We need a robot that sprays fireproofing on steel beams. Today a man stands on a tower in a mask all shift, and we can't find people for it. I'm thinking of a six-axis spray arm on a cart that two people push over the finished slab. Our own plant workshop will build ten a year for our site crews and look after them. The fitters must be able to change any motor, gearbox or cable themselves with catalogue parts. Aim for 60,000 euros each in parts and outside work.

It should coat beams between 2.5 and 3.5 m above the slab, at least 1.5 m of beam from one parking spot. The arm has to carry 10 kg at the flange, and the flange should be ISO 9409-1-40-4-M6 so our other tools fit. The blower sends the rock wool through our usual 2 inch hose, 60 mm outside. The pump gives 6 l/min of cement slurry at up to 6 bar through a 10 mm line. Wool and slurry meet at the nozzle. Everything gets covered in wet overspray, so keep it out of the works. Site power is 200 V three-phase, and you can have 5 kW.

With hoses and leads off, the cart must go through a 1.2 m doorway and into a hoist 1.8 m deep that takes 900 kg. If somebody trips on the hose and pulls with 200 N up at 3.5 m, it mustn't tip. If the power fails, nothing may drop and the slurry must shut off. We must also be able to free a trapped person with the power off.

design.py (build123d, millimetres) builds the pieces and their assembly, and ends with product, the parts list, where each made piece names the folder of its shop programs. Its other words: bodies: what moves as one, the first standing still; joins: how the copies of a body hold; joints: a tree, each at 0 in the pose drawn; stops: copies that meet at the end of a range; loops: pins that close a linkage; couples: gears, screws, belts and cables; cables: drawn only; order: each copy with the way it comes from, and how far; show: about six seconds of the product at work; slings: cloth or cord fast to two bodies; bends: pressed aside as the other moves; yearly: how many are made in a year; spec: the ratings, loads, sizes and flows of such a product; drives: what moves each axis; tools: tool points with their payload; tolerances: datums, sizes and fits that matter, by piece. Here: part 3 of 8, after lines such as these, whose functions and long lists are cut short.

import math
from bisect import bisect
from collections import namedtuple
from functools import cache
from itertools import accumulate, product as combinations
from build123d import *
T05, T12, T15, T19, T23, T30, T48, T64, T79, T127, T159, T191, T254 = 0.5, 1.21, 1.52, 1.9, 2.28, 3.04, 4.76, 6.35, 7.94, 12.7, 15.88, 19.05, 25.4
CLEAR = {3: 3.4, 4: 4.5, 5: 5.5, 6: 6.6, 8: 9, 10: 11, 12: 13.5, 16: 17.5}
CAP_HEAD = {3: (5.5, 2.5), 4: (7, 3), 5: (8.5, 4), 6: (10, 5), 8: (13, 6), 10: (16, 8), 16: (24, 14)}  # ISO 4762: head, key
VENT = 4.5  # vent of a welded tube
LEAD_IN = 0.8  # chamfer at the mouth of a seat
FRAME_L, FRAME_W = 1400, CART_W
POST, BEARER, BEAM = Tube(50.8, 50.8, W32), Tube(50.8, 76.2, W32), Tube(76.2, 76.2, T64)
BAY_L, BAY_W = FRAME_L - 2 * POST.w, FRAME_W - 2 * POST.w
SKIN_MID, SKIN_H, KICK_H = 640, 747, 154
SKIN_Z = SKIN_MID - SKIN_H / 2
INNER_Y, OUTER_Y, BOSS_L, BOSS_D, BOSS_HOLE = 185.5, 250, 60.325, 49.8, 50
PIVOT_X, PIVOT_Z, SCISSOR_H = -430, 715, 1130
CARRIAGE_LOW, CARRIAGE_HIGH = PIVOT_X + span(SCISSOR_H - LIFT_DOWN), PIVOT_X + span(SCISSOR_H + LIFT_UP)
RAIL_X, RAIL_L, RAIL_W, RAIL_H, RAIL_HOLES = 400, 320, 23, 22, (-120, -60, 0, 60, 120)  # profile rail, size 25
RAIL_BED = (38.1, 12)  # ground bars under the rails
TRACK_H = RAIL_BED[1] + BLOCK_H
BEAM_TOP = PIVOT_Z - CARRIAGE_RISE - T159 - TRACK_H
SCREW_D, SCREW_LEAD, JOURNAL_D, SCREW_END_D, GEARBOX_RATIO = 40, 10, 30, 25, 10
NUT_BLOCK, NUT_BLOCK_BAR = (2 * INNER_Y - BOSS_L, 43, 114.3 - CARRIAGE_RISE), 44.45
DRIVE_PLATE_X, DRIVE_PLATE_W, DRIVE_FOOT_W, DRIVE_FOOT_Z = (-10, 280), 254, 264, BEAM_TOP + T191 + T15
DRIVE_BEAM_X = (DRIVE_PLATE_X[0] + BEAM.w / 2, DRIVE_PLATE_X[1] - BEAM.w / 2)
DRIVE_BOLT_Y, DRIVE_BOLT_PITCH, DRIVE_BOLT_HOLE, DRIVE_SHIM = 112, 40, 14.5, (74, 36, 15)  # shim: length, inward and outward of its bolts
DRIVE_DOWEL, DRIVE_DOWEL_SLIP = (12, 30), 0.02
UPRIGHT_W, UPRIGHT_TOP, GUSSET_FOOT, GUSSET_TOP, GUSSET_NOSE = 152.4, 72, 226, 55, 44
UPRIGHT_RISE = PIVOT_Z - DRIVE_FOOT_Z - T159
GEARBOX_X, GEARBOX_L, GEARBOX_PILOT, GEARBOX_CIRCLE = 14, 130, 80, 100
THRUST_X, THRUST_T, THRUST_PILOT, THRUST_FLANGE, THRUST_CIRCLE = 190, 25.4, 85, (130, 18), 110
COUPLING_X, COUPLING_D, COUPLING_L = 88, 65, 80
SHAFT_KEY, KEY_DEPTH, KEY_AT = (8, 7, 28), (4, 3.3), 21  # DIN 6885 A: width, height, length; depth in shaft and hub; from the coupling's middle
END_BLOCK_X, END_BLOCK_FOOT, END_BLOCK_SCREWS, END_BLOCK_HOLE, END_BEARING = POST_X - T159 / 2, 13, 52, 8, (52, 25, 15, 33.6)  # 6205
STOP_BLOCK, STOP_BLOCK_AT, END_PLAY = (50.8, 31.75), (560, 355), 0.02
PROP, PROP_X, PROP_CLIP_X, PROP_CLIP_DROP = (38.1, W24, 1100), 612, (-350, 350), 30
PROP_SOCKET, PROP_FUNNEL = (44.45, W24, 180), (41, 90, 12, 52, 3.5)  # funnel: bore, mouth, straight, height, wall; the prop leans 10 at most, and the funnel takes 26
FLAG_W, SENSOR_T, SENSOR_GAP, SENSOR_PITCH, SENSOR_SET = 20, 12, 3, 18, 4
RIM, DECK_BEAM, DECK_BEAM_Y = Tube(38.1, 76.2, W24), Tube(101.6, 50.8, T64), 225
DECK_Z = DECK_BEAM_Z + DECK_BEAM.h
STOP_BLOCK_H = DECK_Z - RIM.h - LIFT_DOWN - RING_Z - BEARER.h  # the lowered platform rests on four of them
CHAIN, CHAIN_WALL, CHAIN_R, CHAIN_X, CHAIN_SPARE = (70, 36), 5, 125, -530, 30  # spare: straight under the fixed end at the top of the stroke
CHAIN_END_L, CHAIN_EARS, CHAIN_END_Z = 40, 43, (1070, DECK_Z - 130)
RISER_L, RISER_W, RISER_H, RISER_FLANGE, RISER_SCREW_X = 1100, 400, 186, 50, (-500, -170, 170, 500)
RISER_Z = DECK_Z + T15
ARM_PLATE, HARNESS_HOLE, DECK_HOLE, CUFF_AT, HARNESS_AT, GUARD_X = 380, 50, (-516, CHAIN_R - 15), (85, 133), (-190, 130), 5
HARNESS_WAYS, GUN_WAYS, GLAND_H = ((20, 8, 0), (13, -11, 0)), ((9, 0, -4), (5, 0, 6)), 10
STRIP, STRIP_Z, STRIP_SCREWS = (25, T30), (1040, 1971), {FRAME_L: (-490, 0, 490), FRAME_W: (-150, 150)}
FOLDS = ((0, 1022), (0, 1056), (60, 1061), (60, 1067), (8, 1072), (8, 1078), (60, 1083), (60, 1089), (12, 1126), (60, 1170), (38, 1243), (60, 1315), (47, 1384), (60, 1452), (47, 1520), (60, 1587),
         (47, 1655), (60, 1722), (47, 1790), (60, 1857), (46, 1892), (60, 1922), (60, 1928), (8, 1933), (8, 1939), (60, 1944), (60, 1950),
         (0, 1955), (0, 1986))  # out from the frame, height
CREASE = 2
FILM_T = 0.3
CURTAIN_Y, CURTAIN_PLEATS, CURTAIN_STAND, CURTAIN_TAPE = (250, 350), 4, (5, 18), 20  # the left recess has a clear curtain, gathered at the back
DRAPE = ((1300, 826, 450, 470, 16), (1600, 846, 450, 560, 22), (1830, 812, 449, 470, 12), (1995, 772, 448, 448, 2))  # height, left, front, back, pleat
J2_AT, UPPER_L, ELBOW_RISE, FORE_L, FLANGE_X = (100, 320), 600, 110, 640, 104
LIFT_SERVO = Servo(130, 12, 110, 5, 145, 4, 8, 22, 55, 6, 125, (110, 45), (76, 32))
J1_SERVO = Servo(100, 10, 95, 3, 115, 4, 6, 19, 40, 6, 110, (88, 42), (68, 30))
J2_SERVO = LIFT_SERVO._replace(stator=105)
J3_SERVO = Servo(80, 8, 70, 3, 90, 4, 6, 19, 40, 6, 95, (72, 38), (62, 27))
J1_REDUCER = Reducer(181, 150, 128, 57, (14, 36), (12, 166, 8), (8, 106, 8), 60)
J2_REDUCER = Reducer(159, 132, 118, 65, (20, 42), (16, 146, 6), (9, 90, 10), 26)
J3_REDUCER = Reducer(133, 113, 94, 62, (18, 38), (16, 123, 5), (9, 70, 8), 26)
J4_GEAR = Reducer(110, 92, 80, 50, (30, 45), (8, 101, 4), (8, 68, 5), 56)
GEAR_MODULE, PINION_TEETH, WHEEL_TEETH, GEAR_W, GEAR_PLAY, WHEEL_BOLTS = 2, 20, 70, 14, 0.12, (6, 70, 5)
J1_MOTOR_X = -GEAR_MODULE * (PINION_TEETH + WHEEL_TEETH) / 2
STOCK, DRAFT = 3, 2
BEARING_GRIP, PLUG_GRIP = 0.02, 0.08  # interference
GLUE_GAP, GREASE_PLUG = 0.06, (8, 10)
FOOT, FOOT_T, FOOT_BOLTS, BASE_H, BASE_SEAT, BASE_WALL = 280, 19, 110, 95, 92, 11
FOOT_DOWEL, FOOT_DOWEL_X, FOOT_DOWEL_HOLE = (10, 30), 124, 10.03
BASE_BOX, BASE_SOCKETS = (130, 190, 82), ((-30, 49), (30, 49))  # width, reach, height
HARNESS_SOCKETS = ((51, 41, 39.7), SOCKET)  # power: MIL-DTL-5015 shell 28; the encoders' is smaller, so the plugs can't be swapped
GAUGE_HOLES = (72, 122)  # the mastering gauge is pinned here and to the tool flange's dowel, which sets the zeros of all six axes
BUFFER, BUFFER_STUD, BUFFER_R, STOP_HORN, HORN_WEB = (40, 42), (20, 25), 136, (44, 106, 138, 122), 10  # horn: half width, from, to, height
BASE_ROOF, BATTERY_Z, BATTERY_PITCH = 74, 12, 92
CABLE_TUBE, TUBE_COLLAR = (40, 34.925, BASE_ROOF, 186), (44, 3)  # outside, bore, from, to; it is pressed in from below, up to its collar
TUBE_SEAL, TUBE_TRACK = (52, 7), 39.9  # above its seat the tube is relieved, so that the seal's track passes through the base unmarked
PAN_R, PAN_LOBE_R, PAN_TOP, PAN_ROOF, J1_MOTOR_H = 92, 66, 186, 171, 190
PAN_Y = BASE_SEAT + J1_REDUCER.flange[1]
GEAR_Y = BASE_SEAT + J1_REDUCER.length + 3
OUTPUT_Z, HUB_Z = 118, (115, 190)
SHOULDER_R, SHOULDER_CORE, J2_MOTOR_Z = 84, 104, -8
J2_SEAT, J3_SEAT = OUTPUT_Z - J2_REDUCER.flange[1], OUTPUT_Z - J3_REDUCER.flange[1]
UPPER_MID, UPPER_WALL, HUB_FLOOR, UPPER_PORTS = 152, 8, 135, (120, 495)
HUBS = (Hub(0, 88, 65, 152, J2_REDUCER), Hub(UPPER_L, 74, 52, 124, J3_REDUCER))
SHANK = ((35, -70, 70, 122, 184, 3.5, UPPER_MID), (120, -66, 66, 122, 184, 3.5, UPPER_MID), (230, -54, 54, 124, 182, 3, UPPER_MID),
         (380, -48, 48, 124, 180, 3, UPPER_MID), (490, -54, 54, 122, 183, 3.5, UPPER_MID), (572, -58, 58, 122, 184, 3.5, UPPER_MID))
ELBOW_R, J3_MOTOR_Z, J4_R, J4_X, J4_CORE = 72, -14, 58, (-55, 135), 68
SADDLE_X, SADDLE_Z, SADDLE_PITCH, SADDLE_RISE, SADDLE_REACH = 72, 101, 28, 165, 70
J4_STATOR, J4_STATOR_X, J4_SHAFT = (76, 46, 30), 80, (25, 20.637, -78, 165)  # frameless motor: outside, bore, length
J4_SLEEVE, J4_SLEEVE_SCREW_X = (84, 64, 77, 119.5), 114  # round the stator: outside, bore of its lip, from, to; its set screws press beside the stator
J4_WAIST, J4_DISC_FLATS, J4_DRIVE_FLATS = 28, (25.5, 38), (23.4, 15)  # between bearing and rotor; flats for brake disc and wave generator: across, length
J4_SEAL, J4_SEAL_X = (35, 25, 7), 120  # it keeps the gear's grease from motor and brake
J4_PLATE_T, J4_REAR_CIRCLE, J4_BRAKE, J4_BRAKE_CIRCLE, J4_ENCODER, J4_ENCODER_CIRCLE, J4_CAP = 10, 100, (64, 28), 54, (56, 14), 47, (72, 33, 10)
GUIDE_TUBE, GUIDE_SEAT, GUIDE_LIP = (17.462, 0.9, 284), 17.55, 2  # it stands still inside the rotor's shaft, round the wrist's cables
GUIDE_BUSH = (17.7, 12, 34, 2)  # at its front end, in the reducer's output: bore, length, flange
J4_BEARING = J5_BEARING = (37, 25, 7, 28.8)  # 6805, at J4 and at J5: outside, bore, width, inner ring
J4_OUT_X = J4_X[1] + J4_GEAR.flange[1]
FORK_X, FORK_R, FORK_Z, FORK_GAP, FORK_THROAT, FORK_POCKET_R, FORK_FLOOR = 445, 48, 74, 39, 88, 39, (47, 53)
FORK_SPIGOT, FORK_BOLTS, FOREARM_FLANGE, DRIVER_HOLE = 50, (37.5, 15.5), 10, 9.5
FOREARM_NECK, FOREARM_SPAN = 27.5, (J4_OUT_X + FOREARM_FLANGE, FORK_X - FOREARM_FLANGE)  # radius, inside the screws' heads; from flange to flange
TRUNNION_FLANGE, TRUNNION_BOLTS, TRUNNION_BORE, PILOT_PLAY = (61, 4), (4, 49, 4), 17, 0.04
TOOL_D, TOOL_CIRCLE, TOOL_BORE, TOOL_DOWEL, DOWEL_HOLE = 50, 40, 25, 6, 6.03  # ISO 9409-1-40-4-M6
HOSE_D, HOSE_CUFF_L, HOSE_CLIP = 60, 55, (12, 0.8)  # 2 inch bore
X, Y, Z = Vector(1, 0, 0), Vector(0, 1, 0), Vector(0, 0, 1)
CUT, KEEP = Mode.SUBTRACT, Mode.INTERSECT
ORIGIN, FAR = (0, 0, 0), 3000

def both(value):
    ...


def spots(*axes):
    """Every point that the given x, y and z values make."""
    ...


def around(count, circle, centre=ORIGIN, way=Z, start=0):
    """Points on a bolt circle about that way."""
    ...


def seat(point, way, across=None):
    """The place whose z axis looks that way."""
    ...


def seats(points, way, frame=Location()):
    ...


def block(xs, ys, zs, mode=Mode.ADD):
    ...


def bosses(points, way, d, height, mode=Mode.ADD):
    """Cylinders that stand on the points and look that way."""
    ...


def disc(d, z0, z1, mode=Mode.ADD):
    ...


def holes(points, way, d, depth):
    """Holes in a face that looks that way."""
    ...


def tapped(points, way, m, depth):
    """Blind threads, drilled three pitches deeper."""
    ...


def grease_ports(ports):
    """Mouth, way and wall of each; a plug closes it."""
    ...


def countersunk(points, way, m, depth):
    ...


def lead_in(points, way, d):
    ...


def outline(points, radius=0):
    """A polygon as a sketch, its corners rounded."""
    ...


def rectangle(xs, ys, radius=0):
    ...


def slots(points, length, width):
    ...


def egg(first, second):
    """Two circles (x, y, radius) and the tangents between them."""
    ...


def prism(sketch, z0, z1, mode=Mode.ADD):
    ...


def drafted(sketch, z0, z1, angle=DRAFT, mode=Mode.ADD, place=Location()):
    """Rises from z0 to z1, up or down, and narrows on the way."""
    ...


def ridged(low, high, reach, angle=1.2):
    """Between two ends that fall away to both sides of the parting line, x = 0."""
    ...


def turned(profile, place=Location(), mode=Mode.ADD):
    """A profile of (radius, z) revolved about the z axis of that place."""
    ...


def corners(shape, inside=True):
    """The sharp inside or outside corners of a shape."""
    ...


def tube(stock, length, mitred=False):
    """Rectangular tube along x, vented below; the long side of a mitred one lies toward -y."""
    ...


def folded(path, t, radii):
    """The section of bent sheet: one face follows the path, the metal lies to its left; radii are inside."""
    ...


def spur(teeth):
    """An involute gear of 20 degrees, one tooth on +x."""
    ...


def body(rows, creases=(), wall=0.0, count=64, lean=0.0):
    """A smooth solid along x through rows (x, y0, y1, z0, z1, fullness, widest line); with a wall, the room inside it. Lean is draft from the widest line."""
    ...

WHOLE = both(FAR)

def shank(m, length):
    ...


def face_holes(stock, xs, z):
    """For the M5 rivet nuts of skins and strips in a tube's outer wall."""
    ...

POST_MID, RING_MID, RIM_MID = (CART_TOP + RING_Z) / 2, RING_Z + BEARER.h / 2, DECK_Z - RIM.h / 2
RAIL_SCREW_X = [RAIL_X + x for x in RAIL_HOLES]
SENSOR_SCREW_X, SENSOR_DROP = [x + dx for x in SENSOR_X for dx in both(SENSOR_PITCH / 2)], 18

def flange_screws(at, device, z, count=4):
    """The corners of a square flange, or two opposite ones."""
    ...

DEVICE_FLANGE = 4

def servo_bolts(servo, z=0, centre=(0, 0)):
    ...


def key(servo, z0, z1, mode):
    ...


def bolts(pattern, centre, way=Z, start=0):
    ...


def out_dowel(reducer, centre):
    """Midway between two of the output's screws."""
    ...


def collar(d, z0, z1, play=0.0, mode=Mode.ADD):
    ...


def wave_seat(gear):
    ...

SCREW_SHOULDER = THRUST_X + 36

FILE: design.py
@cache
def make_ball_screw():
    """z is the lifter's x."""
    with BuildPart() as part:
        disc(SCREW_END_D, COUPLING_X + 2, END_BLOCK_X + T159 - 2)
        disc(JOURNAL_D, COUPLING_X + COUPLING_L / 2 + 7, END_BLOCK_X)
        disc(SCREW_D, SCREW_SHOULDER, END_BLOCK_X - 8)
        keyway(COUPLING_X + KEY_AT)
    return part.part


def thrust_bolts(z):
    return around(6, THRUST_CIRCLE, (0, 0, z))


@cache
def make_thrust_housing():
    with BuildPart() as part:
        disc(THRUST_FLANGE[0], -THRUST_FLANGE[1], 0)
        disc(THRUST_PILOT - 0.03, 0, SCREW_SHOULDER - THRUST_X - 2)
        disc(46.1, *both(FAR), CUT)
        collar(62, -8, 22, 0.05, CUT)
        holes(thrust_bolts(0), Z, CLEAR[10], THRUST_FLANGE[1])
    return part.part


@cache
def make_thrust_rings():
    """The inner rings with their lock nut."""
    with BuildPart() as part:
        disc(46, -THRUST_FLANGE[1] - 2, SCREW_SHOULDER - THRUST_X)
        collar(62, -8, 22)
        disc(50, -THRUST_FLANGE[1] - 22, -THRUST_FLANGE[1] - 2)
        disc(JOURNAL_D, *both(FAR), CUT)
    return part.part


def upright(t, bore):
    block(both(UPRIGHT_W / 2), (-UPRIGHT_RISE, UPRIGHT_TOP), (0, t))
    disc(bore, 0, t, CUT)


@cache
def make_thrust_upright():
    with BuildPart() as part:
        upright(THRUST_T, THRUST_PILOT)
        holes(thrust_bolts(0), -Z, 10, THRUST_T)
    return part.part


def gearbox_bolts(z):
    return around(4, GEARBOX_CIRCLE, (0, 0, z), Z, 45)


@cache
def make_gearbox_upright():
    with BuildPart() as part:
        upright(T159, GEARBOX_PILOT)
        holes(gearbox_bolts(0), -Z, CLEAR[10], T159)
    return part.part


@cache
def make_drive_beam():
    with BuildPart() as part:
        tube(BEAM, 2 * OUTER_Y - BEAM.w)
    return part.part


def drive_bolts(z):
    return spots([x + v for x in DRIVE_BEAM_X for v in both(DRIVE_BOLT_PITCH / 2)], both(DRIVE_BOLT_Y), z)


def drive_dowels(z):
    return spots(sum(DRIVE_PLATE_X) / 2, both(DRIVE_BOLT_Y), z)


@cache
def make_drive_plate():
    with BuildPart() as part:
        block(DRIVE_PLATE_X, both(DRIVE_PLATE_W / 2), (0, T191))
        holes(drive_bolts(T191), Z, 12, T191)
        holes(drive_dowels(T191), Z, DRIVE_DOWEL[0], T191)
    return part.part


@cache
def make_drive_foot():
    with BuildPart() as part:
        prism(rectangle(DRIVE_PLATE_X, both(DRIVE_FOOT_W / 2), 10), 0, T159)
        holes(drive_bolts(T159), Z, DRIVE_BOLT_HOLE, T159)
        holes(drive_dowels(T159), Z, DRIVE_DOWEL[0] + DRIVE_DOWEL_SLIP, T159)
    return part.part


@cache
def make_drive_shim():
    """It reaches in under the gusset, toward +y."""
    with BuildPart() as part:
        length, inward, outward = DRIVE_SHIM
        prism(rectangle(both(length / 2), (-outward, inward), 6), 0, T15)
        holes(spots(both(DRIVE_BOLT_PITCH / 2), 0, T15), Z, DRIVE_BOLT_HOLE, T15)
    return part.part


@cache
def make_gusset():
    """Its nose reaches over the carriage plate and stops the nut block at the top of the stroke, level with screw and pins."""
    with BuildPart() as part:
        rear, nose, top = GEARBOX_X + 6, CARRIAGE_HIGH - NUT_BLOCK[1] / 2, UPRIGHT_RISE + GUSSET_TOP
        low, high = (UPRIGHT_RISE + v for v in both(GUSSET_NOSE / 2))
        prism(outline([(rear, 0), (GUSSET_FOOT, 0), (GUSSET_FOOT, low - 30), (nose, low), (nose, high), (GUSSET_FOOT, top), (rear, top)], 3), 0, T127)
    return part.part


@cache
def make_stop_block():
    """With the platform down on all four, screw and guides are unloaded."""
    with BuildPart() as part:
        block(both(STOP_BLOCK[0] / 2), both(STOP_BLOCK[1] / 2), (0, STOP_BLOCK_H))
    return part.part


@cache
def make_service_prop():
    """It holds the raised platform while the drive is worked on, and is kept under the front lift beam.

    It stands in its socket by itself, so the platform is lowered on it with the doors shut.
    """
    with BuildPart() as part:
        d, wall, length = PROP
        disc(d, *both(length / 2))
        disc(d - 2 * wall, *both(length / 2), CUT)
    return part.part


@cache
def make_prop_socket():
    with BuildPart() as part:
        d, wall, length = PROP_SOCKET
        disc(d, 0, length)
        disc(d - 2 * wall, 0, length, CUT)
        holes([(0, -d / 2, 12)], -Y, VENT, 2 * wall)
    return part.part


@cache
def make_prop_funnel():
    with BuildPart() as part:
        bore, mouth, straight, height, wall = PROP_FUNNEL
        turned([(bore / 2, 0), (bore / 2 + wall, 0), (bore / 2 + wall, straight - 1), (mouth / 2 + wall, height - 1), (mouth / 2 + wall, height), (mouth / 2, height),
                (bore / 2, straight)])
    return part.part


PROP_CLIP_FOOT = 3


@cache
def make_prop_clip():
    with BuildPart() as part:
        block(both(10), both(14), (0, PROP_CLIP_DROP - 10))
        bosses([(-10, 0, PROP_CLIP_DROP)], X, PROP[0] + 6, 20)
        holes([(10, 0, PROP_CLIP_DROP)], X, PROP[0], 20)
        block(both(10), both(PROP[0] / 2 - 0.7), (PROP_CLIP_DROP, FAR), CUT)
        disc(12, PROP_CLIP_FOOT, PROP_CLIP_DROP, CUT)
        disc(CLEAR[6], 0, PROP_CLIP_FOOT, CUT)
    return part.part


@cache
def make_rail_bed():
    """A jig holds each pair in one plane while the steel-filled epoxy under them sets, so the welded tubes needn't be true.

    The second rail is lined up by the carriage before its screws are tightened. Drawn without the epoxy.
    """
    with BuildPart() as part:
        block(both(RAIL_L / 2), both(RAIL_BED[0] / 2), (0, RAIL_BED[1]))
        holes(spots(RAIL_HOLES, 0, RAIL_BED[1]), Z, 8, RAIL_BED[1])
    return part.part


def keyway(at, mode=CUT):
    """In a shaft of the coupling, toward +y."""
    width, height, length = SHAFT_KEY
    extrude(seat((0, SCREW_END_D / 2 - KEY_DEPTH[0], at), Y, Z) * slots([(0, 0)], length, width), height, mode=mode)


@cache
def make_shaft_key():
    with BuildPart() as part:
        keyway(0, Mode.ADD)
    return part.part


@cache
def make_end_block():
    """The screw's floating end: the bearing's outer ring slides in it."""
    with BuildPart() as part:
        foot, half, toe = BEAM_TOP + T15 - PIVOT_Z, END_BEARING[0] / 2 + 16, END_BLOCK_SCREWS + 12
        side = [(toe, foot), (toe, foot + END_BLOCK_FOOT), (half, foot + END_BLOCK_FOOT), (half, 33)]
        prism(outline([*side, *((-x, y) for x, y in side[::-1])], 4), 0, T159)
        disc(END_BEARING[0] + END_PLAY, 0, T159, CUT)
        holes(spots(both(END_BLOCK_SCREWS), foot, T159 / 2), -Y, END_BLOCK_HOLE, END_BLOCK_FOOT)
    return part.part


@cache
def make_end_shim():
    with BuildPart() as part:
        prism(rectangle(both(T159 / 2), both(END_BLOCK_SCREWS + 12), 2), 0, T15)
        holes(spots(0, both(END_BLOCK_SCREWS), T15), Z, END_BLOCK_HOLE, T15)
    return part.part


COUPLING_SEAT = 9


def coupling_screws(y):
    return spots(22, y, both(COUPLING_L / 2 - 12))


@cache
def make_coupling():
    """Each hub is keyed, and slit and drawn shut by a screw."""
    with BuildPart() as part:
        r, half = COUPLING_D / 2, COUPLING_L / 2
        turned([(SCREW_END_D / 2, -half), (r, -half), (r, -10), (r - 5, -10), (r - 5, 10), (r, 10), (r, half), (SCREW_END_D / 2, half)])
        for end in (-1, 1):
            block((0, r), both(1), (14 * end, half * end), CUT)
            block((0, r), both(r), (14 * end, 15.5 * end), CUT)
        block(both(SHAFT_KEY[0] / 2 + 0.02), (0, SCREW_END_D / 2 + KEY_DEPTH[1]), both(half), CUT)
        bosses(coupling_screws(COUPLING_SEAT), Y, 14, r, CUT)
        holes(coupling_screws(COUPLING_SEAT), Y, CLEAR[8], COUPLING_SEAT)
        holes(coupling_screws(0), Y, 8, r)
    return part.part


@cache
def make_gearbox_case():
    with BuildPart() as part:
        disc(115, -GEARBOX_L, 0)
        disc(GEARBOX_PILOT - 0.03, 0, 5)
        prism(rectangle(both(LIFT_SERVO.size / 2), both(LIFT_SERVO.size / 2), 6), -GEARBOX_L, 30 - GEARBOX_L)
        disc(SCREW_END_D + 0.1, -20, 5, CUT)
        collar(70, -60, -20, 0.1, CUT)
        disc(36.2, -GEARBOX_L, -60, CUT)
        disc(LIFT_SERVO.pilot, -GEARBOX_L, LIFT_SERVO.nose + 1 - GEARBOX_L, CUT)
        holes(gearbox_bolts(0), Z, 10, 18)
        holes(servo_bolts(LIFT_SERVO, -GEARBOX_L), -Z, LIFT_SERVO.m, 16)
    return part.part


@cache
def make_gearbox_output():
    with BuildPart() as part:
        disc(SCREW_END_D, -20, COUPLING_X - GEARBOX_X - 2)
        collar(70, -60, -20)
        keyway(COUPLING_X - KEY_AT - GEARBOX_X)
    return part.part


@cache
def make_gearbox_input():
    with BuildPart() as part:
        disc(36, 9 - GEARBOX_L, -60.5)
        disc(LIFT_SERVO.shaft, -GEARBOX_L, LIFT_SERVO.reach + 1 - GEARBOX_L, CUT)
        key(LIFT_SERVO, -GEARBOX_L, LIFT_SERVO.reach - GEARBOX_L, CUT)
    return part.part


@cache
def make_limit_switch():
    """It senses at its top, and is set along the beam in its slots."""
    with BuildPart() as part:
        block(both(16), (0, SENSOR_T), (-SENSOR_DROP - 10, TRACK_H - SENSOR_GAP))
        extrude(Plane.XZ * slots([(x, -SENSOR_DROP) for x in both(SENSOR_PITCH / 2)], CLEAR[4] + SENSOR_SET, CLEAR[4]), SENSOR_T, dir=Y, mode=CUT)
    return part.part


# ================================================================ platform, riser, bellows, film
@cache
def make_rim_rail(length):
    with BuildPart() as part:
        tube(RIM, length, mitred=True)
        face_holes(RIM, STRIP_SCREWS[length], STRIP_Z[1] - RIM_MID)
    return part.part


@cache
def make_deck_beam(side):
    with BuildPart() as part:
        tube(DECK_BEAM, FRAME_L - 2 * RIM.w)
        holes(spots(RAIL_SCREW_X, side * (OUTER_Y - DECK_BEAM_Y), -DECK_BEAM.h / 2), -Z, 6, DECK_BEAM.wall)
        holes(spots(RISER_SCREW_X, 0, DECK_BEAM.h / 2), Z, 6, DECK_BEAM.wall)
    return part.part


def riser_screws(z):
    return spots(RISER_SCREW_X, both(DECK_BEAM_Y), z)


@cache
def make_deck():
    with BuildPart() as part:
        prism(rectangle(both(FRAME_L / 2 - 6), both(FRAME_W / 2 - 6), 5), 0, T15)
        holes(riser_screws(T15), Z, CLEAR[6], T15)
        holes([(*DECK_HOLE, T15)], Z, HARNESS_HOLE, T15)
    return part.part


@cache
def make_riser():
    with BuildPart() as part:
        half, top, toe = RISER_W / 2 - T30, RISER_H - T30, RISER_W / 2 + RISER_FLANGE
        extrude(Plane.YZ * folded([(-toe, 0), (-half, 0), (-half, top), (half, top), (half, 0), (toe, 0)], T30, 3.5), RISER_L / 2, both=True)
        holes(riser_screws(T30), Z, CLEAR[6], T30)
        holes([*foot_bolts(RISER_H), *foot_dowels(RISER_H)], Z, 22, T30)  # room for tap and reamer
        holes([(x, -RISER_W / 2, z) for x, z in (CUFF_AT, HARNESS_AT)], -Y, HARNESS_HOLE, T30)
    return part.part


@cache
def make_riser_end():
    with BuildPart() as part:
        prism(rectangle(both(RISER_W / 2), (0, RISER_H), 6), 0, T30)
    return part.part


def foot_bolts(z):
    return spots(both(FOOT_BOLTS), both(FOOT_BOLTS), z)


def foot_dowels(z):
    return spots(both(FOOT_DOWEL_X), 0, z)


@cache
def make_arm_plate():
    with BuildPart() as part:
        prism(rectangle(both(ARM_PLATE / 2), both(ARM_PLATE / 2 - 4), 12), 0, T159)
        holes(foot_bolts(T159), Z, 16, T159)
        holes(foot_dowels(T159), Z, FOOT_DOWEL[0], T159)
    return part.part


@cache
def make_harness_guard():
    with BuildPart() as part:
        extrude(Plane.YZ * folded([(-45, -130), (0, -45), (0, 0)], T48, 5), 22, both=True)
    return part.part


@cache
def make_gland(ways):
    """Its two halves close round cables that have their plugs on, and seal and grip them."""
    with BuildPart() as part:
        r = HARNESS_HOLE / 2
        turned([(0, -GLAND_H), (r - 1, -GLAND_H), (r, 1 - GLAND_H), (r, 0), (r + 5, 0), (r + 5, 4), (r - 1, GLAND_H), (0, GLAND_H)])
        for d, x, y in ways:
            holes([(x, y, GLAND_H)], Z, d, 2 * GLAND_H)
    return part.part


@cache
def make_chain_bracket(end):
    """From the top end rail (0) or the platform's rim (1) to that end of the energy chain."""
    with BuildPart() as part:
        root, mid = ((-BAY_L / 2, RING_MID), (RIM.w - FRAME_L / 2, RIM_MID))[end]
        (x0, x1), (z0, z1) = (CHAIN_X + v for v in both(CHAIN_EARS + 10)), (CHAIN_END_Z[end] + v for v in both(CHAIN_END_L / 2))
        prism(outline([(root, mid - 30), (x0, z0), (x1, z0), (x1, z1), (x0, mid + 30), (root, mid + 30)] if end else
                      [(root, mid - 30), (x0, mid - 30), (x1, z0), (x1, z1), (x0, z1), (root, mid + 30)], 2), 0, T48)
        holes(spots([CHAIN_X + v for v in both(CHAIN_EARS)], CHAIN_END_Z[end], T48), Z, 5, T48)
    return part.part


@cache
def make_chain_end():
    """The chain's end link, with an ear for a screw at each side."""
    with BuildPart() as part:
        (width, height), half = CHAIN, CHAIN_END_L / 2
        block(both(CHAIN_EARS + 7), both(half), (0, DEVICE_FLANGE))
        block(both(width / 2), both(half), (0, height))
        block(both(width / 2 - CHAIN_WALL), both(half), (CHAIN_WALL, height - CHAIN_WALL), CUT)
        holes(spots(both(CHAIN_EARS), 0, DEVICE_FLANGE), Z, CLEAR[5], DEVICE_FLANGE)
    return part.part


def pleat_former(length, grown, reach, past=0):
    """What a bellows panel is pleated over, grown by so much and longer at both ends; it looks toward -y, and reaches so far behind the frame's face."""
    folds = [Vector(out, z - FOLDS[0][1]) for out, z in FOLDS]
    side = [folds[0] - Y * past, *(b + (end - b).normalized() * CREASE for a, b, c in zip(folds, folds[1:], folds[2:]) for end in (a, c)), folds[-1] + Y * past]
    normals = [X, *((b - a).normalized().cross(Z) for a, b in zip(side, side[1:])), X]
    side = [p + (m + n) * grown / (1 + m.dot(n)) for p, m, n in zip(side, normals, normals[1:])]
    with BuildPart() as part:
        loft([Pos(0, 0, p.Y) * rectangle(both(length / 2 + p.X), (-p.X, reach)) for p in side], ruled=True)
    return part.part


@cache
def make_bellows_panel(length):
    """A side panel goes round both corners; an end panel fills in between."""
    former = length if length == FRAME_L else length + 20
    outside, room = pleat_former(former, T05, 10), pleat_former(former, 0, 20, 5)
    with BuildPart() as part:
        add(outside)
        add(room, mode=CUT)
        block(WHOLE if length == FRAME_L else both(length / 2), (-FAR, 0), WHOLE, KEEP)
        holes(bellows_holes(length), -Y, CLEAR[5], T05)
    return part.part


def bellows_holes(length):
    return spots(STRIP_SCREWS[length], -T05, [z - FOLDS[0][1] for z in STRIP_Z])


@cache
def make_clamp_strip(length):
    with BuildPart() as part:
        block(both(length / 2 - 10), (-STRIP[1], 0), both(STRIP[0] / 2))
        holes(spots(STRIP_SCREWS[length], 0, 0), Y, CLEAR[5], STRIP[1])
    return part.part


def drape(inset):
    """The room under the film: it lies on the riser, falls to the bellows' edge and hangs in pleats at the left end."""
    top, rings = RISER_Z + RISER_H + FILM_T - inset, []
    for z, left, front, back, pleat, right in (*((*row, 770) for row in DRAPE), (top, RISER_L / 2 + 8, RISER_W / 2 + 4, RISER_W / 2 + 4, 0.5, RISER_L / 2 + 8)):
        hem = [(inset - left - pleat * depth, inset - front + (front + back - 2 * inset) * share)
               for share, depth in ((1, 0), (0.88, 1.6), (0.76, 0.1), (0.62, 1.2), (0.52, 0), (0.4, 1), (0.3, 0), (0.18, 1.3), (0.1, 0.2), (0, 0))]
        rings.append(Pos(0, 0, z - DECK_Z) * outline([(right - inset, inset - front), (right - inset, back - inset), *hem]))
    return rings


@cache
def make_film():
    with BuildPart() as part:
        loft(drape(0), ruled=True)
        loft(drape(FILM_T), ruled=True, mode=CUT)
        bare = [(-FAR, 1200), (-FAR, 1310), (-752, 1310), (-640, 1985), (-60, 2005), (735, 1985), (760, 1830), (FAR, 1800), (FAR, 1200)]
        extrude(Plane.XZ.offset(-FRAME_W / 2) * Pos(0, -DECK_Z) * outline(bare), FAR, mode=CUT)
        extrude(Plane.YZ * Pos(0, -DECK_Z) * outline([(-FAR, 1200), (-450, 1312), (0, 1385), (300, 1372), (470, 1310), (FAR, 1200)]), FAR, both=True, mode=CUT)
        prism(rectangle((-200, 225), (-350, 200), 30), 0, FAR, CUT)
    return part.part

@cache
def make_curtain():
    """It hangs from a tape at its head."""
    with BuildPart() as part:
        (near, far), count, top = CURTAIN_Y, 2 * CURTAIN_PLEATS, SKIN_Z + SKIN_H
        pleats = [(-CURTAIN_STAND[k % 2], near + (far - near) * k / count) for k in range(count + 1)]
        prism(outline([*pleats, *((x - 2 * FILM_T, y) for x, y in pleats[::-1])]), SKIN_Z, top)
        block((-CURTAIN_STAND[0] - 2 * FILM_T, 0), (far - FILM_T, far), (top - CURTAIN_TAPE, top))
        block((-FILM_T, 0), (far - 2 * CURTAIN_TAPE, far), (top - CURTAIN_TAPE, top))
    return part.part


# ================================================================ arm: base and turret
@cache
def base_outside():
    with BuildPart() as part:
        width, reach, high = BASE_BOX
        drafted(rectangle(both(FOOT / 2), both(FOOT / 2), 30), -STOCK, FOOT_T + 2)
        turned([(0, 0), (104, 0), (104 - 0.8, FOOT_T + 2), (98, FOOT_T + 7), (78, BASE_H), (75, BASE_H + STOCK), (0, BASE_H + STOCK)])
        drafted(rectangle(both(width / 2 + 3), (-reach - STOCK - 2, -20), 12), -STOCK, high)
        half, inner, outer, top = STOP_HORN
        drafted(rectangle(both(half), (inner, outer), 7), -STOCK, top + STOCK)
        drafted(rectangle(both(HORN_WEB), (40, inner + 15), 6), -STOCK, BASE_H - 10)
        fillet(corners(part.part), 2)
    return part.part


@cache
def base_room():
    """With the core's print."""
    with BuildPart() as part:
        width, reach, high = BASE_BOX
        turned([(0, -45), (88, -45), (90, -STOCK), (89, FOOT_T), (71, BASE_ROOF - 7), (66, BASE_ROOF - 2), (0, BASE_ROOF - 2)])
        for z in (high - BASE_WALL, -45):
            drafted(rectangle(both(width / 2 + 3 - BASE_WALL), (BASE_WALL - reach - 2, -20), 6), -STOCK, z)
        fillet(corners(part.part, inside=False), 3)
    return part.part


BASE_SPOT, BASE_ROOF_D = 30, 124


def gauge_holes(z):
    return spots(both(GAUGE_HOLES[0]), GAUGE_HOLES[1], z)


def base_fittings(y):
    """The screws of the two harness sockets and of the battery case in the rear wall."""
    return [*(seat((0, y, 0), -Y) * Pos(p) for at, socket in zip(BASE_SOCKETS, HARNESS_SOCKETS) for p in flange_screws(at, socket, 0, 2)),
            *seats(spots(both(BATTERY_PITCH / 2), y, BATTERY_Z), -Y)]


@cache
def make_arm_base():
    with BuildPart() as part:
        add(base_outside())
        add(base_room(), mode=CUT)
        rear = -BASE_BOX[1]
        block(WHOLE, WHOLE, (-FAR, 0), CUT)
        block(WHOLE, WHOLE, (STOP_HORN[3], FAR), CUT)
        disc(J1_REDUCER.d, BASE_H, FAR, CUT)
        block(WHOLE, (-FAR, rear), WHOLE, CUT)
        disc(J1_REDUCER.out + 0.04, BASE_SEAT, BASE_H, CUT)
        lead_in([(0, 0, BASE_H)], Z, J1_REDUCER.out + 0.04)
        holes(out_dowel(J1_REDUCER, (0, 0, BASE_SEAT)), Z, DOWEL_HOLE, BASE_SEAT - BASE_ROOF)
        disc(BASE_ROOF_D, 0, BASE_ROOF, CUT)
        disc(CABLE_TUBE[0], 0, BASE_H, CUT)
        lead_in([(0, 0, BASE_ROOF)], -Z, CABLE_TUBE[0])
        holes(bolts(J1_REDUCER.out_bolts, (0, 0, BASE_SEAT)), Z, CLEAR[8], BASE_SEAT - BASE_ROOF)
        bosses(foot_bolts(FOOT_T), Z, BASE_SPOT, 10, CUT)
        holes(foot_bolts(FOOT_T), Z, CLEAR[16], FOOT_T)
        holes(foot_dowels(FOOT_T + 2), Z, FOOT_DOWEL_HOLE, FOOT_T + 2)
        holes(gauge_holes(FOOT_T + 2), Z, FOOT_DOWEL_HOLE, FOOT_T + 2)
        for (x, z), socket in zip(BASE_SOCKETS, HARNESS_SOCKETS):
            holes([(x, rear, z)], -Y, socket[1] + 1, 2 * BASE_WALL)
        tapped([place.position for place in base_fittings(rear)], -Y, 4, BASE_WALL + 2)
        holes([(0, rear, BATTERY_Z)], -Y, 8, 2 * BASE_WALL)
    return part.part


@cache
def make_battery_case():
    with BuildPart() as part:
        block(both(BATTERY_PITCH / 2 + 6), both(11), (0, DEVICE_FLANGE))
        prism(rectangle(both(BATTERY_PITCH / 2 - 9), both(11), 3), 0, 22)
        holes(spots(both(BATTERY_PITCH / 2), 0, DEVICE_FLANGE), Z, CLEAR[4], DEVICE_FLANGE)
    return part.part


@cache
def make_buffer():
    with BuildPart() as part:
        r, length = BUFFER[0] / 2, BUFFER[1]
        turned([*shank(*BUFFER_STUD), (BUFFER_STUD[0] / 2, 0), (r, 0), (r, length - 2), (r - 2, length), (0, length)])
    return part.part


@cache
def make_cable_tube():
    with BuildPart() as part:
        outside, bore, z0, z1 = CABLE_TUBE
        r, a, (collar_d, t), top = (outside + PLUG_GRIP) / 2, bore / 2, TUBE_COLLAR, z1 - z0
        track, step = TUBE_TRACK / 2, BASE_SEAT - z0
        turned([(a + 1, -t), (collar_d / 2, -t), (collar_d / 2, 0), (r, 0), (r, step - LEAD_IN), (track, step), (track, top - LEAD_IN), (track - LEAD_IN, top),
                (a + 0.5, top), (a, top - 0.5), (a, 1 - t)])
    return part.part


WHEEL_BORE, WHEEL_WEB, PINION_HUB, KEYWAY = 50, 8, (32, 14), (J1_SERVO.key + 0.05, J1_SERVO.shaft / 2 + 2.8)  # DIN 6885


@cache
def make_centre_gear():
    with BuildPart() as part:
        prism(spur(WHEEL_TEETH), 0, GEAR_W)
        disc(WHEEL_BORE, 0, GEAR_W, CUT)
        disc(WHEEL_BOLTS[1] + 40, WHEEL_WEB, GEAR_W, CUT)
        holes(bolts(WHEEL_BOLTS, (0, 0, WHEEL_WEB)), Z, CLEAR[5], WHEEL_WEB)
    return part.part


@cache
def make_pinion():
    with BuildPart() as part:
        disc(PINION_HUB[0], -PINION_HUB[1], 0)
        prism(spur(PINION_TEETH), 0, GEAR_W)
        disc(J1_SERVO.shaft + 0.02, *both(FAR), CUT)
        block((0, KEYWAY[1]), both(KEYWAY[0] / 2), WHOLE, CUT)
        holes([(0, PINION_HUB[0] / 2, -PINION_HUB[1] / 2)], Y, 5, PINION_HUB[0] / 2)
    return part.part


def circle(x, y, radius):
    with BuildSketch() as sketch:
        with Locations((x, y)):
            Circle(radius)
    return sketch.sketch


J1_PAD, NECK, NECK_WINDOW = 52, (60, 200, 36), (66, 218, 20)


@cache
def turret_outside():
    """Parted at z = 0: the gear pan, the J1 motor's pad and the shoulder."""
    with BuildPart() as part:
        extrude(Plane.XZ * egg((0, 0, PAN_R), (J1_MOTOR_X, 0, PAN_LOBE_R)), FAR, both=True)
        low, fall = PAN_Y - 2, 100 * math.tan(math.radians(DRAFT))
        extrude(Plane.YZ * outline([(low - fall, 0), (low, -100), (PAN_TOP - fall, -100), (PAN_TOP, 0), (PAN_TOP - fall, 100), (low, 100)]), FAR, both=True, mode=KEEP)
        for z in both(J1_PAD + 1):
            drafted(rectangle((J1_MOTOR_X - J1_PAD - 2, J1_MOTOR_X + J1_PAD + 2), (PAN_ROOF - 2, J1_MOTOR_H + STOCK + 2), 4), 0, z)
        for z in (J2_SEAT + STOCK, J2_MOTOR_Z - STOCK):
            drafted(egg((*J2_AT, SHOULDER_R), NECK), 0, z)
            drafted(circle(*NECK_WINDOW), 0, z, -1.5, CUT)
        fillet(corners(part.part), 3)
    return part.part


@cache
def shoulder_room():
    """With the core's two prints."""
    with BuildPart() as part:
        r = SHOULDER_CORE / 2
        turned([(0, -50), (r - 1.5, -50), (r, 0), (r - 3, J2_SEAT + 35), (0, J2_SEAT + 35)], Pos(*J2_AT))
    return part.part


J1_CORE_R, PINION_WELL, TUBE_HOLE = J1_REDUCER.spigot / 2 - STOCK, 60, CABLE_TUBE[0] + 3
J1_CASE_THREAD = 14  # one of these holes ends under the pinion's well, whose floor holds the grease
PORT_Z = 30
TURRET_PORTS = [*((Vector(0, GEAR_Y + GEAR_W / 2, 0) + way * PAN_R, way, PAN_R - J1_REDUCER.spigot / 2) for way in (Z, -Z)),
                *((Vector(*J2_AT, PORT_Z) + way * (SHOULDER_R - 1), way, SHOULDER_R - J2_SERVO.pilot / 2) for way in (X, Y))]  # inlet and outlet of J1 and of J2


@cache
def make_turret():
    with BuildPart() as part:
        add(turret_outside())
        add(shoulder_room(), mode=CUT)
        block(WHOLE, (0, PAN_Y), WHOLE, CUT)
        holes([(0, PAN_Y, 0)], -Y, J1_REDUCER.spigot, PAN_ROOF - PAN_Y)
        lead_in([(0, PAN_Y, 0)], -Y, J1_REDUCER.spigot)
        holes([(0, PAN_ROOF, 0)], -Y, *TUBE_SEAL)
        holes([(0, PAN_ROOF, 0)], -Y, TUBE_HOLE, PAN_TOP - PAN_ROOF + 2)
        tapped(bolts(J1_REDUCER.case_bolts, (0, PAN_Y, 0), Y), -Y, 8, J1_CASE_THREAD)
        tapped([(-BUFFER_R, PAN_Y, 0)], -Y, BUFFER_STUD[0], BUFFER_STUD[1] + 4)
        motor = Vector(J1_MOTOR_X, J1_MOTOR_H, 0)
        block((-FAR, J1_MOTOR_X + J1_PAD + 3), (J1_MOTOR_H, J1_MOTOR_H + 20), WHOLE, CUT)
        holes([motor], Y, J1_SERVO.pilot, J1_SERVO.nose + 0.5)
        holes([motor], Y, PINION_WELL, J1_MOTOR_H - GEAR_Y + 3)
        tapped(around(4, J1_SERVO.circle, motor, Y, 45), Y, J1_SERVO.m, 12)
        for z, way in ((J2_SEAT, Z), (J2_MOTOR_Z, -Z)):
            bosses([(*J2_AT, z)], way, 2 * SHOULDER_R + 4, 2 * STOCK, CUT)
        holes([(*J2_AT, J2_SEAT)], Z, J2_REDUCER.spigot, J2_REDUCER.length - J2_REDUCER.flange[1] + 3)
        lead_in([(*J2_AT, J2_SEAT)], Z, J2_REDUCER.spigot)
        tapped(bolts(J2_REDUCER.case_bolts, (*J2_AT, J2_SEAT)), Z, 6, 15)
        holes([(*J2_AT, J2_SEAT)], Z, J2_SERVO.pilot, J2_SEAT - J2_MOTOR_Z)
        tapped(servo_bolts(J2_SERVO, J2_MOTOR_Z, J2_AT), -Z, J2_SERVO.m, 15)
        grease_ports(TURRET_PORTS)
    return part.part


# ================================================================ arm: upper arm and elbow
@cache
def upper_arm_outside():
    with BuildPart() as part:
        add(body(SHANK, count=32, lean=0.05))
        for hub in HUBS:
            low, high, top = HUB_Z[0] - STOCK, HUB_Z[1] + STOCK, hub.r - 1.5
            turned([(0, low), (top - 3, low), (top, low + 3), (hub.r, UPPER_MID), (top, high - 3), (top - 3, high), (0, high)], Pos(hub.x, 0))
    return part.part


@cache
def upper_arm_room():
    """With the core's two prints."""
    with BuildPart() as part:
        add(body(SHANK, (), UPPER_WALL, 32, 0.05))
        for hub in HUBS:
            floor = HUB_FLOOR + 2
            turned([(0, floor), (hub.room - 4, floor), (hub.room - 0.5, floor + 3), (hub.room, UPPER_MID), (hub.room - 2.5, HUB_Z[1] + 32), (0, HUB_Z[1] + 32)], Pos(hub.x, 0))
    return part.part


def hub_cover_screws(hub, z, x=None):
    return around(4, hub.cover_circle, (hub.x if x is None else x, 0, z), Z, 45)


PORT_D = 30


@cache
def make_upper_arm():
    with BuildPart() as part:
        add(upper_arm_outside())
        add(upper_arm_room(), mode=CUT)
        block(WHOLE, WHOLE, HUB_Z, KEEP)
        for hub in HUBS:
            holes([(hub.x, 0, HUB_Z[0])], -Z, hub.reducer.out + 0.04, OUTPUT_Z - HUB_Z[0])
            lead_in([(hub.x, 0, HUB_Z[0])], -Z, hub.reducer.out + 0.04)
            holes(out_dowel(hub.reducer, (hub.x, 0, OUTPUT_Z)), -Z, DOWEL_HOLE, HUB_FLOOR - OUTPUT_Z)
            bosses([(hub.x, 0, HUB_FLOOR)], Z, 2 * hub.room - 14, 10, CUT)
            holes(bolts(hub.reducer.out_bolts, (hub.x, 0, OUTPUT_Z)), -Z, CLEAR[hub.reducer.out_bolts[2]], HUB_FLOOR - OUTPUT_Z)
            tapped(hub_cover_screws(hub, HUB_Z[1]), Z, 4, 10)
        holes(spots(UPPER_PORTS, 0, HUB_Z[0]), -Z, PORT_D, UPPER_MID - HUB_Z[0])
        holes(spots(UPPER_PORTS, 0, HUB_Z[1]), Z, CLEAR[6], HUB_Z[1] - UPPER_MID)  # vents
    return part.part


@cache
def make_hub_cover(hub):
    with BuildPart() as part:
        disc(2 * hub.r - 9, 0, T48)
        countersunk(hub_cover_screws(hub, T48, 0), Z, 4, T48)
    return part.part


J4_AXIS = Location(Plane((0, ELBOW_RISE, 0), Y, X))
J3_PAD, J3_FLOOR, SADDLE_PAD, LEAD_HOLE = 45, 8, (27, 16), (60, 10)
ELBOW_PORTS = [(Z * PORT_Z + way * (ELBOW_R - 1), way, ELBOW_R - J3_REDUCER.spigot / 2 + STOCK) for way in (-X, -Y)]


@cache
def elbow_outside():
    """Parted at z = 0: the J3 and J4 barrels, their web, and pads for the motor and the hose saddle."""
    with BuildPart() as part:
        rear, front = J4_X[0] - STOCK, J4_X[1] + STOCK
        bosses([(rear - 1, ELBOW_RISE, 0)], X, 2 * J4_R, front - rear + 2)
        extrude(Plane.ZX * ridged(rear, front, J4_R + 2), FAR, both=True, mode=KEEP)
        for z in (J3_SEAT + STOCK, -6):
            drafted(circle(0, 0, ELBOW_R), 0, z)
        for z in both(16):
            drafted(egg((4, 4, ELBOW_R - 8), (82, 92, 40)), 0, z)
        drafted(rectangle(both(J3_PAD), both(J3_PAD), 8), -2, J3_MOTOR_Z - STOCK)
        drafted(Pos(SADDLE_X, ELBOW_RISE) * rectangle(both(SADDLE_PAD[0]), both(SADDLE_PAD[1]), 8), J4_CORE / 2 + 4, SADDLE_Z + STOCK)
        fillet(corners(part.part).filter_by(lambda edge: (edge @ 0.5).Z > 0 or (edge @ 0.5).Y > J3_PAD + 5), 3)
    return part.part


@cache
def elbow_j3_room():
    with BuildPart() as part:
        small, large = J3_SERVO.pilot / 2 - STOCK, J3_REDUCER.spigot / 2 - STOCK
        turned([(0, -45), (small - 1.5, -45), (small, J3_FLOOR), (large - 3, J3_FLOOR), (large, J3_FLOOR + 3), (large - 3, J3_SEAT + 35), (0, J3_SEAT + 35)])
    return part.part


def j3_motor_face():
    return rectangle(both(J3_PAD + 6), both(J3_PAD + 6), 10)


def saddle_screws(z):
    return spots([SADDLE_X + v for v in both(SADDLE_PITCH / 2)], ELBOW_RISE, z)


def j4_rear_screws(x, y=0):
    return around(4, J4_REAR_CIRCLE, (x, y, 0), X, 45)


J4_SPIGOT = 6


@cache
def make_elbow_housing():
    with BuildPart() as part:
        add(elbow_outside())
        add(elbow_j3_room(), mode=CUT)
        rear, front = (Vector(x, ELBOW_RISE, 0) for x in J4_X)
        holes([rear - X * 20], -X, J4_CORE, FAR)
        bosses([(0, 0, J3_SEAT)], Z, 2 * ELBOW_R + 4, 2 * STOCK, CUT)
        holes([(0, 0, J3_SEAT)], Z, J3_REDUCER.spigot, J3_REDUCER.length - J3_REDUCER.flange[1] + 2)
        lead_in([(0, 0, J3_SEAT)], Z, J3_REDUCER.spigot)
        tapped(bolts(J3_REDUCER.case_bolts, (0, 0, J3_SEAT)), Z, 5, 12)
        prism(j3_motor_face(), J3_MOTOR_Z - STOCK, J3_MOTOR_Z, CUT)
        holes([(0, 0, J3_SEAT)], Z, J3_SERVO.pilot, J3_SEAT - J3_MOTOR_Z)
        tapped(servo_bolts(J3_SERVO, J3_MOTOR_Z), -Z, J3_SERVO.m, 14)
        grease_ports(ELBOW_PORTS)
        block(WHOLE, WHOLE, (SADDLE_Z, FAR), CUT)
        tapped(saddle_screws(SADDLE_Z), Z, 6, 14)
        bosses([front], X, 2 * J4_R + 4, 10, CUT)
        holes([front], X, J4_GEAR.spigot, J4_X[1] - J4_SEAL_X)
        lead_in([front], X, J4_GEAR.spigot)
        holes([front], X, J4_SLEEVE[0], J4_X[1] - J4_SLEEVE[2])
        for way in (Y, -Z):
            holes([Vector(J4_SLEEVE_SCREW_X, ELBOW_RISE, 0) + way * J4_R], way, 5, J4_R - J4_CORE / 2)
        tapped(bolts(J4_GEAR.case_bolts, front, X), X, 4, 11)
        bosses([rear], -X, 2 * J4_R + 4, 10, CUT)
        holes([rear], -X, J4_STATOR[0], J4_SPIGOT + 1)
        tapped(j4_rear_screws(J4_X[0], ELBOW_RISE), -X, 5, 12)
        holes([(LEAD_HOLE[0], ELBOW_RISE + J4_R, 0)], Y, LEAD_HOLE[1], J4_R)
    return part.part


SADDLE_MID, SADDLE_TOP, HOSE_CLAMP_PITCH = SADDLE_Z - SADDLE_REACH + 28, ELBOW_RISE + SADDLE_RISE, 34


@cache
def make_hose_saddle():
    with BuildPart() as part:
        path = [(ELBOW_RISE - 14, SADDLE_Z), (SADDLE_TOP - T64, SADDLE_Z), (SADDLE_TOP - T64, SADDLE_Z - SADDLE_REACH)]
        extrude(Plane.YZ.offset(SADDLE_X) * folded(path, T64, 8), SADDLE_PAD[0] - 2, both=True)
        holes(saddle_screws(SADDLE_Z), -Z, CLEAR[6], T64)
        holes(spots([SADDLE_X + v for v in both(HOSE_CLAMP_PITCH / 2)], SADDLE_TOP, SADDLE_MID), Y, 5, T64)
    return part.part


HOSE_LIFT = HOSE_D / 2 + 9
HOSE_CLAMP_EARS = (14, 4, 6, 5)  # reach, thickness, gap, screw


@cache
def make_hose_clamp():
    """Its screw draws the ears together, so the band grips the hose and carries the length that hangs from it."""
    with BuildPart() as part:
        (reach, ear, gap, m), rim = HOSE_CLAMP_EARS, HOSE_D / 2 + 4
        block(both(HOSE_CLAMP_PITCH / 2 + 7), both(12), (0, DEVICE_FLANGE))
        block(both(9), both(10), (0, HOSE_LIFT))
        bosses([(-9, 0, HOSE_LIFT)], X, 2 * rim, 18)
        block(both(9), (0, -rim - reach), [HOSE_LIFT + v for v in both(gap / 2 + ear)])
        block(both(9), (0, -rim - reach), [HOSE_LIFT + v for v in both(gap / 2)], CUT)
        bosses([(0, -rim - reach / 2, HOSE_LIFT - gap / 2)], Z, m, gap)
        bosses([(0, -rim - reach / 2, HOSE_LIFT + gap / 2 + ear)], Z, CAP_HEAD[m][0], m)
        holes([(10, 0, HOSE_LIFT)], X, HOSE_D, 20)
        holes(spots(both(HOSE_CLAMP_PITCH / 2), 0, DEVICE_FLANGE), Z, CLEAR[5], DEVICE_FLANGE)
    return part.part


# ================================================================ arm: J4 drive; z runs along the forearm
J4_WAIST_X = J4_X[0] - J4_PLATE_T + J4_BEARING[2]


def flatted(d, flats, play=0.0):
    """A round with two flats, which look along x."""
    return circle(0, 0, (d + play) / 2) & rectangle(both((flats + play) / 2), both(d))


@cache
def make_j4_shaft():
    """Bearing and rotor stop on its shoulders; brake disc and wave generator slide on its flats."""
    with BuildPart() as part:
        outside, bore, z0, z1 = J4_SHAFT
        a, r, waist, rear, front, top = bore / 2, (outside + 0.01) / 2, J4_WAIST / 2, J4_WAIST_X - z0, J4_STATOR_X - z0, z1 - z0
        turned([(a, 0), (r - 0.5, 0), (r, 0.5), (r, rear), (waist, rear), (waist, front), (r, front), (r, top - 0.5), (r - 0.5, top), (a, top)])
        for (flats, length), start in ((J4_DISC_FLATS, rear), (J4_DRIVE_FLATS, top - J4_DRIVE_FLATS[1])):
            for side in (-1, 1):
                block((side * flats / 2, side * waist), both(waist), (start, start + length), CUT)
    return part.part


@cache
def make_j4_brake_disc():
    with BuildPart() as part:
        disc(45, 0, 6)
        prism(flatted(J4_WAIST, J4_DISC_FLATS[0], 0.08), 0, 6, CUT)
    return part.part


@cache
def make_j4_sleeve():
    """The stator is glued in it. With the set screws eased, a tube from behind pushes on its lip and drives both out."""
    with BuildPart() as part:
        (outside, lip, z0, z1), pocket = J4_SLEEVE, (J4_STATOR[0] + GLUE_GAP) / 2
        r, a, step, top = (outside - PILOT_PLAY) / 2, lip / 2, J4_STATOR_X - z0, z1 - z0
        turned([(a, 0), (r - 0.5, 0), (r, 0.5), (r, top - 0.5), (r - 0.5, top), (pocket, top), (pocket, step), (a, step)])
    return part.part


@cache
def make_j4_seal_plate():
    with BuildPart() as part:
        r, seat_r, top = (J4_GEAR.spigot + PLUG_GRIP) / 2, J4_SEAL[0] / 2, J4_SEAL[2] + 1.5
        turned([(seat_r - 2.5, 0), (r - LEAD_IN, 0), (r, LEAD_IN), (r, top), (seat_r + 0.5, top), (seat_r, top - 0.5), (seat_r, top - J4_SEAL[2]), (seat_r - 2.5, top - J4_SEAL[2])])
    return part.part


@cache
def make_guide_bush():
    with BuildPart() as part:
        bore, length, flange, t = GUIDE_BUSH
        a, r = bore / 2, (wave_seat(J4_GEAR)[1] + PLUG_GRIP) / 2
        turned([(a + LEAD_IN, -length), (r - LEAD_IN, -length), (r, LEAD_IN - length), (r, 0), (flange / 2, 0), (flange / 2, t), (a, t), (a, LEAD_IN - length)])
    return part.part


def brake_screws(z):
    return around(3, J4_BRAKE_CIRCLE, (0, 0, z), Z, 90)


def encoder_screws(z):
    return around(2, J4_ENCODER_CIRCLE, (0, 0, z))


@cache
def make_j4_bearing_plate():
    with BuildPart() as part:
        rim, spigot, seat_r, back = J4_R - 2, (J4_STATOR[0] - 0.04) / 2, J4_BEARING[0] / 2, -J4_PLATE_T
        turned([(seat_r + 0.5, back), (rim, back), (rim, 0), (spigot, 0), (spigot, J4_SPIGOT - 0.5), (spigot - 0.5, J4_SPIGOT), (16.5, J4_SPIGOT),
                (16.5, back + J4_BEARING[2]), (seat_r, back + J4_BEARING[2]), (seat_r, back + 0.5)])
        holes(around(4, J4_REAR_CIRCLE, ORIGIN, Z, 45), Z, CLEAR[5], J4_PLATE_T)
        tapped(brake_screws(J4_SPIGOT), Z, 4, 8)
        tapped(encoder_screws(back), -Z, 3, 7)
    return part.part


@cache
def make_j4_brake():
    with BuildPart() as part:
        d, length = J4_BRAKE
        disc(d, 0, length)
        disc(J4_WAIST + 2, 0, length, CUT)
        collar(45, length - 12, length - 6, 0.3, CUT)
        holes(brake_screws(length), Z, CLEAR[4], length)
    return part.part


@cache
def make_j4_encoder():
    with BuildPart() as part:
        d, length = J4_ENCODER
        disc(d, -length, 0)
        disc(J4_SHAFT[0] + 7, -length, 0, CUT)
        collar(38, -10, -4, 0.5, CUT)
        holes(encoder_screws(0), Z, CLEAR[3], length)
    return part.part


J4_CAP_FLANGE, CAP_LEAD_R, GUIDE_MOUTH = 4, 24, 15.5


@cache
def make_j4_cap():
    with BuildPart() as part:
        r, length, floor, rim = J4_CAP[0] / 2, J4_CAP[1], J4_CAP[1] - J4_CAP[2], J4_R - 2
        mouth = GUIDE_MOUTH / 2
        turned([(r - 2, 0), (r - 2, floor), (GUIDE_SEAT / 2, floor), (GUIDE_SEAT / 2, length - GUIDE_LIP), (mouth, length - GUIDE_LIP), (mouth, length - 1), (mouth + 1, length),
                (r - 2, length), (r, length - 2), (r, J4_CAP_FLANGE), (rim, J4_CAP_FLANGE), (rim, 0)])
        holes(around(4, J4_REAR_CIRCLE, ORIGIN, Z, 45), -Z, CLEAR[5], J4_CAP_FLANGE)
        holes([(0, CAP_LEAD_R, length)], Z, LEAD_HOLE[1], J4_CAP[2])
    return part.part


@cache
def make_guide_tube():
    with BuildPart() as part:
        d, wall, length = GUIDE_TUBE
        disc(d, 0, length)
        disc(d - 2 * wall, 0, length, CUT)
    return part.part


# ================================================================ arm: forearm and wrist
FOREARM_R, FOREARM_WALL, FOREARM_LIP = (44, FORK_R), 7, (2, 3)
FOREARM_ENDS = (J4_OUT_X - FOREARM_LIP[0], FORK_X + FOREARM_LIP[1])


@cache
def forearm_outside():
    with BuildPart() as part:
        (rear, front), neck = FOREARM_SPAN, FOREARM_NECK
        z0, z1, r0, r1 = FOREARM_ENDS[0] - STOCK, FOREARM_ENDS[1] + STOCK, FOREARM_R[0] + STOCK, FOREARM_R[1] + STOCK
        turned([(0, z0 - 1), (r0, z0 - 1), (r0, rear + 1.5), (neck + 1, rear + 4.15), (neck, rear + 6), (neck, front - 6), (neck + 1, front - 4.15), (r1, front - 1.5), (r1, z1 + 1),
                (0, z1 + 1)])
        extrude(Plane.YZ * ridged(z0, z1, 60), FAR, both=True, mode=KEEP)
    return part.part


@cache
def forearm_room():
    """With the core's two prints."""
    with BuildPart() as part:
        room, first, last = FOREARM_NECK - FOREARM_WALL, FOREARM_ENDS[0] - 40, FOREARM_ENDS[1] + 40
        turned([(0, first - 1), (2, first - 1), (room, first), (room, FORK_X - 45), (16, FORK_X - 18), (16, last), (2, last + 1), (0, last + 1)])
    return part.part


def fork_bolts(x):
    return spots(x, both(FORK_BOLTS[0]), both(FORK_BOLTS[1]))
